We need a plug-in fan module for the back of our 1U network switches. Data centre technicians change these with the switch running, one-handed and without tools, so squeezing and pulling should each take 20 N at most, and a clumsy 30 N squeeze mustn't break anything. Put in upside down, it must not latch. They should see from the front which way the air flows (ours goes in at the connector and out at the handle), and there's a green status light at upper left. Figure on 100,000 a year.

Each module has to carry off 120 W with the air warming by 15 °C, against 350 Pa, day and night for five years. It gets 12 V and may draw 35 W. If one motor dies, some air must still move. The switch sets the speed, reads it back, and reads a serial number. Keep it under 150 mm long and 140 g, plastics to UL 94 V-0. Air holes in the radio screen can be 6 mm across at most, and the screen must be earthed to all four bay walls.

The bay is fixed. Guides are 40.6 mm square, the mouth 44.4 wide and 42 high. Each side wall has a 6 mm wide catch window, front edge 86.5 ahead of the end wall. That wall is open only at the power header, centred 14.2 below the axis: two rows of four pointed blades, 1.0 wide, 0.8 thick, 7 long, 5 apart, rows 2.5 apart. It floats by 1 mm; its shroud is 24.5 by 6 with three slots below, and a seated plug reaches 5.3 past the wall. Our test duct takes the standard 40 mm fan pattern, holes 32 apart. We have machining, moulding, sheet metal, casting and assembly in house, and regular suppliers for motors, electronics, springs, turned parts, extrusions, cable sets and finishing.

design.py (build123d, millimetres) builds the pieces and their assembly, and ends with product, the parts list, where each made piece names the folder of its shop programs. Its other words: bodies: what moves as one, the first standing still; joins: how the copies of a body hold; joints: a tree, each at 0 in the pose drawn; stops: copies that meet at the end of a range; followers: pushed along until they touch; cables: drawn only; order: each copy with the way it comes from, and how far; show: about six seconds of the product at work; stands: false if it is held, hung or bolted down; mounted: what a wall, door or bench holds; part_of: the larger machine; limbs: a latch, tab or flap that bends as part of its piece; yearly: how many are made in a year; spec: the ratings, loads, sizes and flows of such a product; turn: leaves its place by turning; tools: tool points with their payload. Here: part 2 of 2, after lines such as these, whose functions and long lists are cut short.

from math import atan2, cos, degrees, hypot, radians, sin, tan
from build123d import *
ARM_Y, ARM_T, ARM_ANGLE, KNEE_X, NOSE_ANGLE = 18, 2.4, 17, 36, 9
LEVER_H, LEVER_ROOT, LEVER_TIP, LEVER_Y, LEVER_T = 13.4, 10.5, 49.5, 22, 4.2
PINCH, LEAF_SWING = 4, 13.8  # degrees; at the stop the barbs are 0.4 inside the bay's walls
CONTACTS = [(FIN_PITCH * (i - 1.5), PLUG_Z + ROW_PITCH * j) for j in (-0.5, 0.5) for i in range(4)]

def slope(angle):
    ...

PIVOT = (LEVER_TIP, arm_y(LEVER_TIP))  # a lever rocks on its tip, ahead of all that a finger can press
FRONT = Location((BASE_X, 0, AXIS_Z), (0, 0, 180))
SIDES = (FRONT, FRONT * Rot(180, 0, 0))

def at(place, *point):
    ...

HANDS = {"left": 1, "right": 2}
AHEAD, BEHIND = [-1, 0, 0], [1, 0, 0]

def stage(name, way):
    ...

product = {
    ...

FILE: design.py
    # Each stage is balanced once its impeller is on. The leads come with the motors; they are soldered into the finished connector while it is held aside, and then laid in the flange's slit and taped
    "order": [{"put": ["Bezel-1"]},
              *[{"put": [f"Lever-{n}"], "turn": {"at": at(SIDES[n - 1], *PIVOT, 0), "axis": [0, 0, 3 - 2 * n], "angle": PINCH / 2},
                 "path": [[4.4, (2 * n - 3) * 4.4 * slope(NOSE_ANGLE), 0], [0, (2 * n - 3) * 15, 0]]} for n in HANDS.values()],
              *[{"put": [f"Airflow insert-{n}"], "from": [0, 2 * n - 3, 0], "travel": 15} for n in HANDS.values()],
              {"put": ["Shield collar-1"], "from": BEHIND, "travel": 25},
              {"put": ["Spacer-1"], "from": BEHIND, "travel": 15},
              stage("Exhaust", AHEAD), {"put": ["@Exhaust"], "from": BEHIND, "travel": 20},
              stage("Intake", BEHIND), {"put": ["@Intake"], "from": BEHIND, "travel": 20},
              {"group": "Connector", "steps": [{"put": ["Connector holder-1"]}, {"put": [f"Contact-{n + 1}" for n in range(len(CONTACTS))], "from": BEHIND, "travel": 25},
                                               {"put": ["Board-1"], "from": AHEAD, "travel": 10}]},
              {"put": ["@Connector"], "from": BEHIND, "travel": 20},
              {"put": ["Tape-1"], "from": [0, 0, -1], "travel": 20},
              {"put": ["Upper screw-1", "Lower screw-1", "Lower screw-2"], "from": BEHIND, "travel": 80},
              {"put": ["Light pipe-1"], "from": BEHIND, "travel": 85}],
    "show": [{"light": True, "seconds": 0.5}, {"move": {"intake": 1800, "exhaust": 1380}, "seconds": 3.5, "steady": True},
             {"move": {"left pinch": PINCH, "right pinch": PINCH}, "seconds": 1}, {"move": {"left pinch": 0, "right pinch": 0}, "seconds": 1}],

    "spec": {"size": [135, 46, 44], "grams": 120, "volts": 12, "watts": 34, "mates": [["Intake frame-1", "fan 40"]],
             "swap": {"pull": AHEAD, "grip": "Lever-1", "release": "left pinch", "tools": False},  # both levers are pinched together
             "air": {"in": BEHIND, "watts": 120, "rise": 15}, "amps": {"Contact-5": 2.8, "Contact-6": 2.8},
             "loads": [{"on": "Lever-1", "newtons": 30, "way": [0, 1, 0], "at": at(FRONT, 30, 15, LEVER_H / 2 - 1)}]},  # a brief pinch, alike on both levers
}
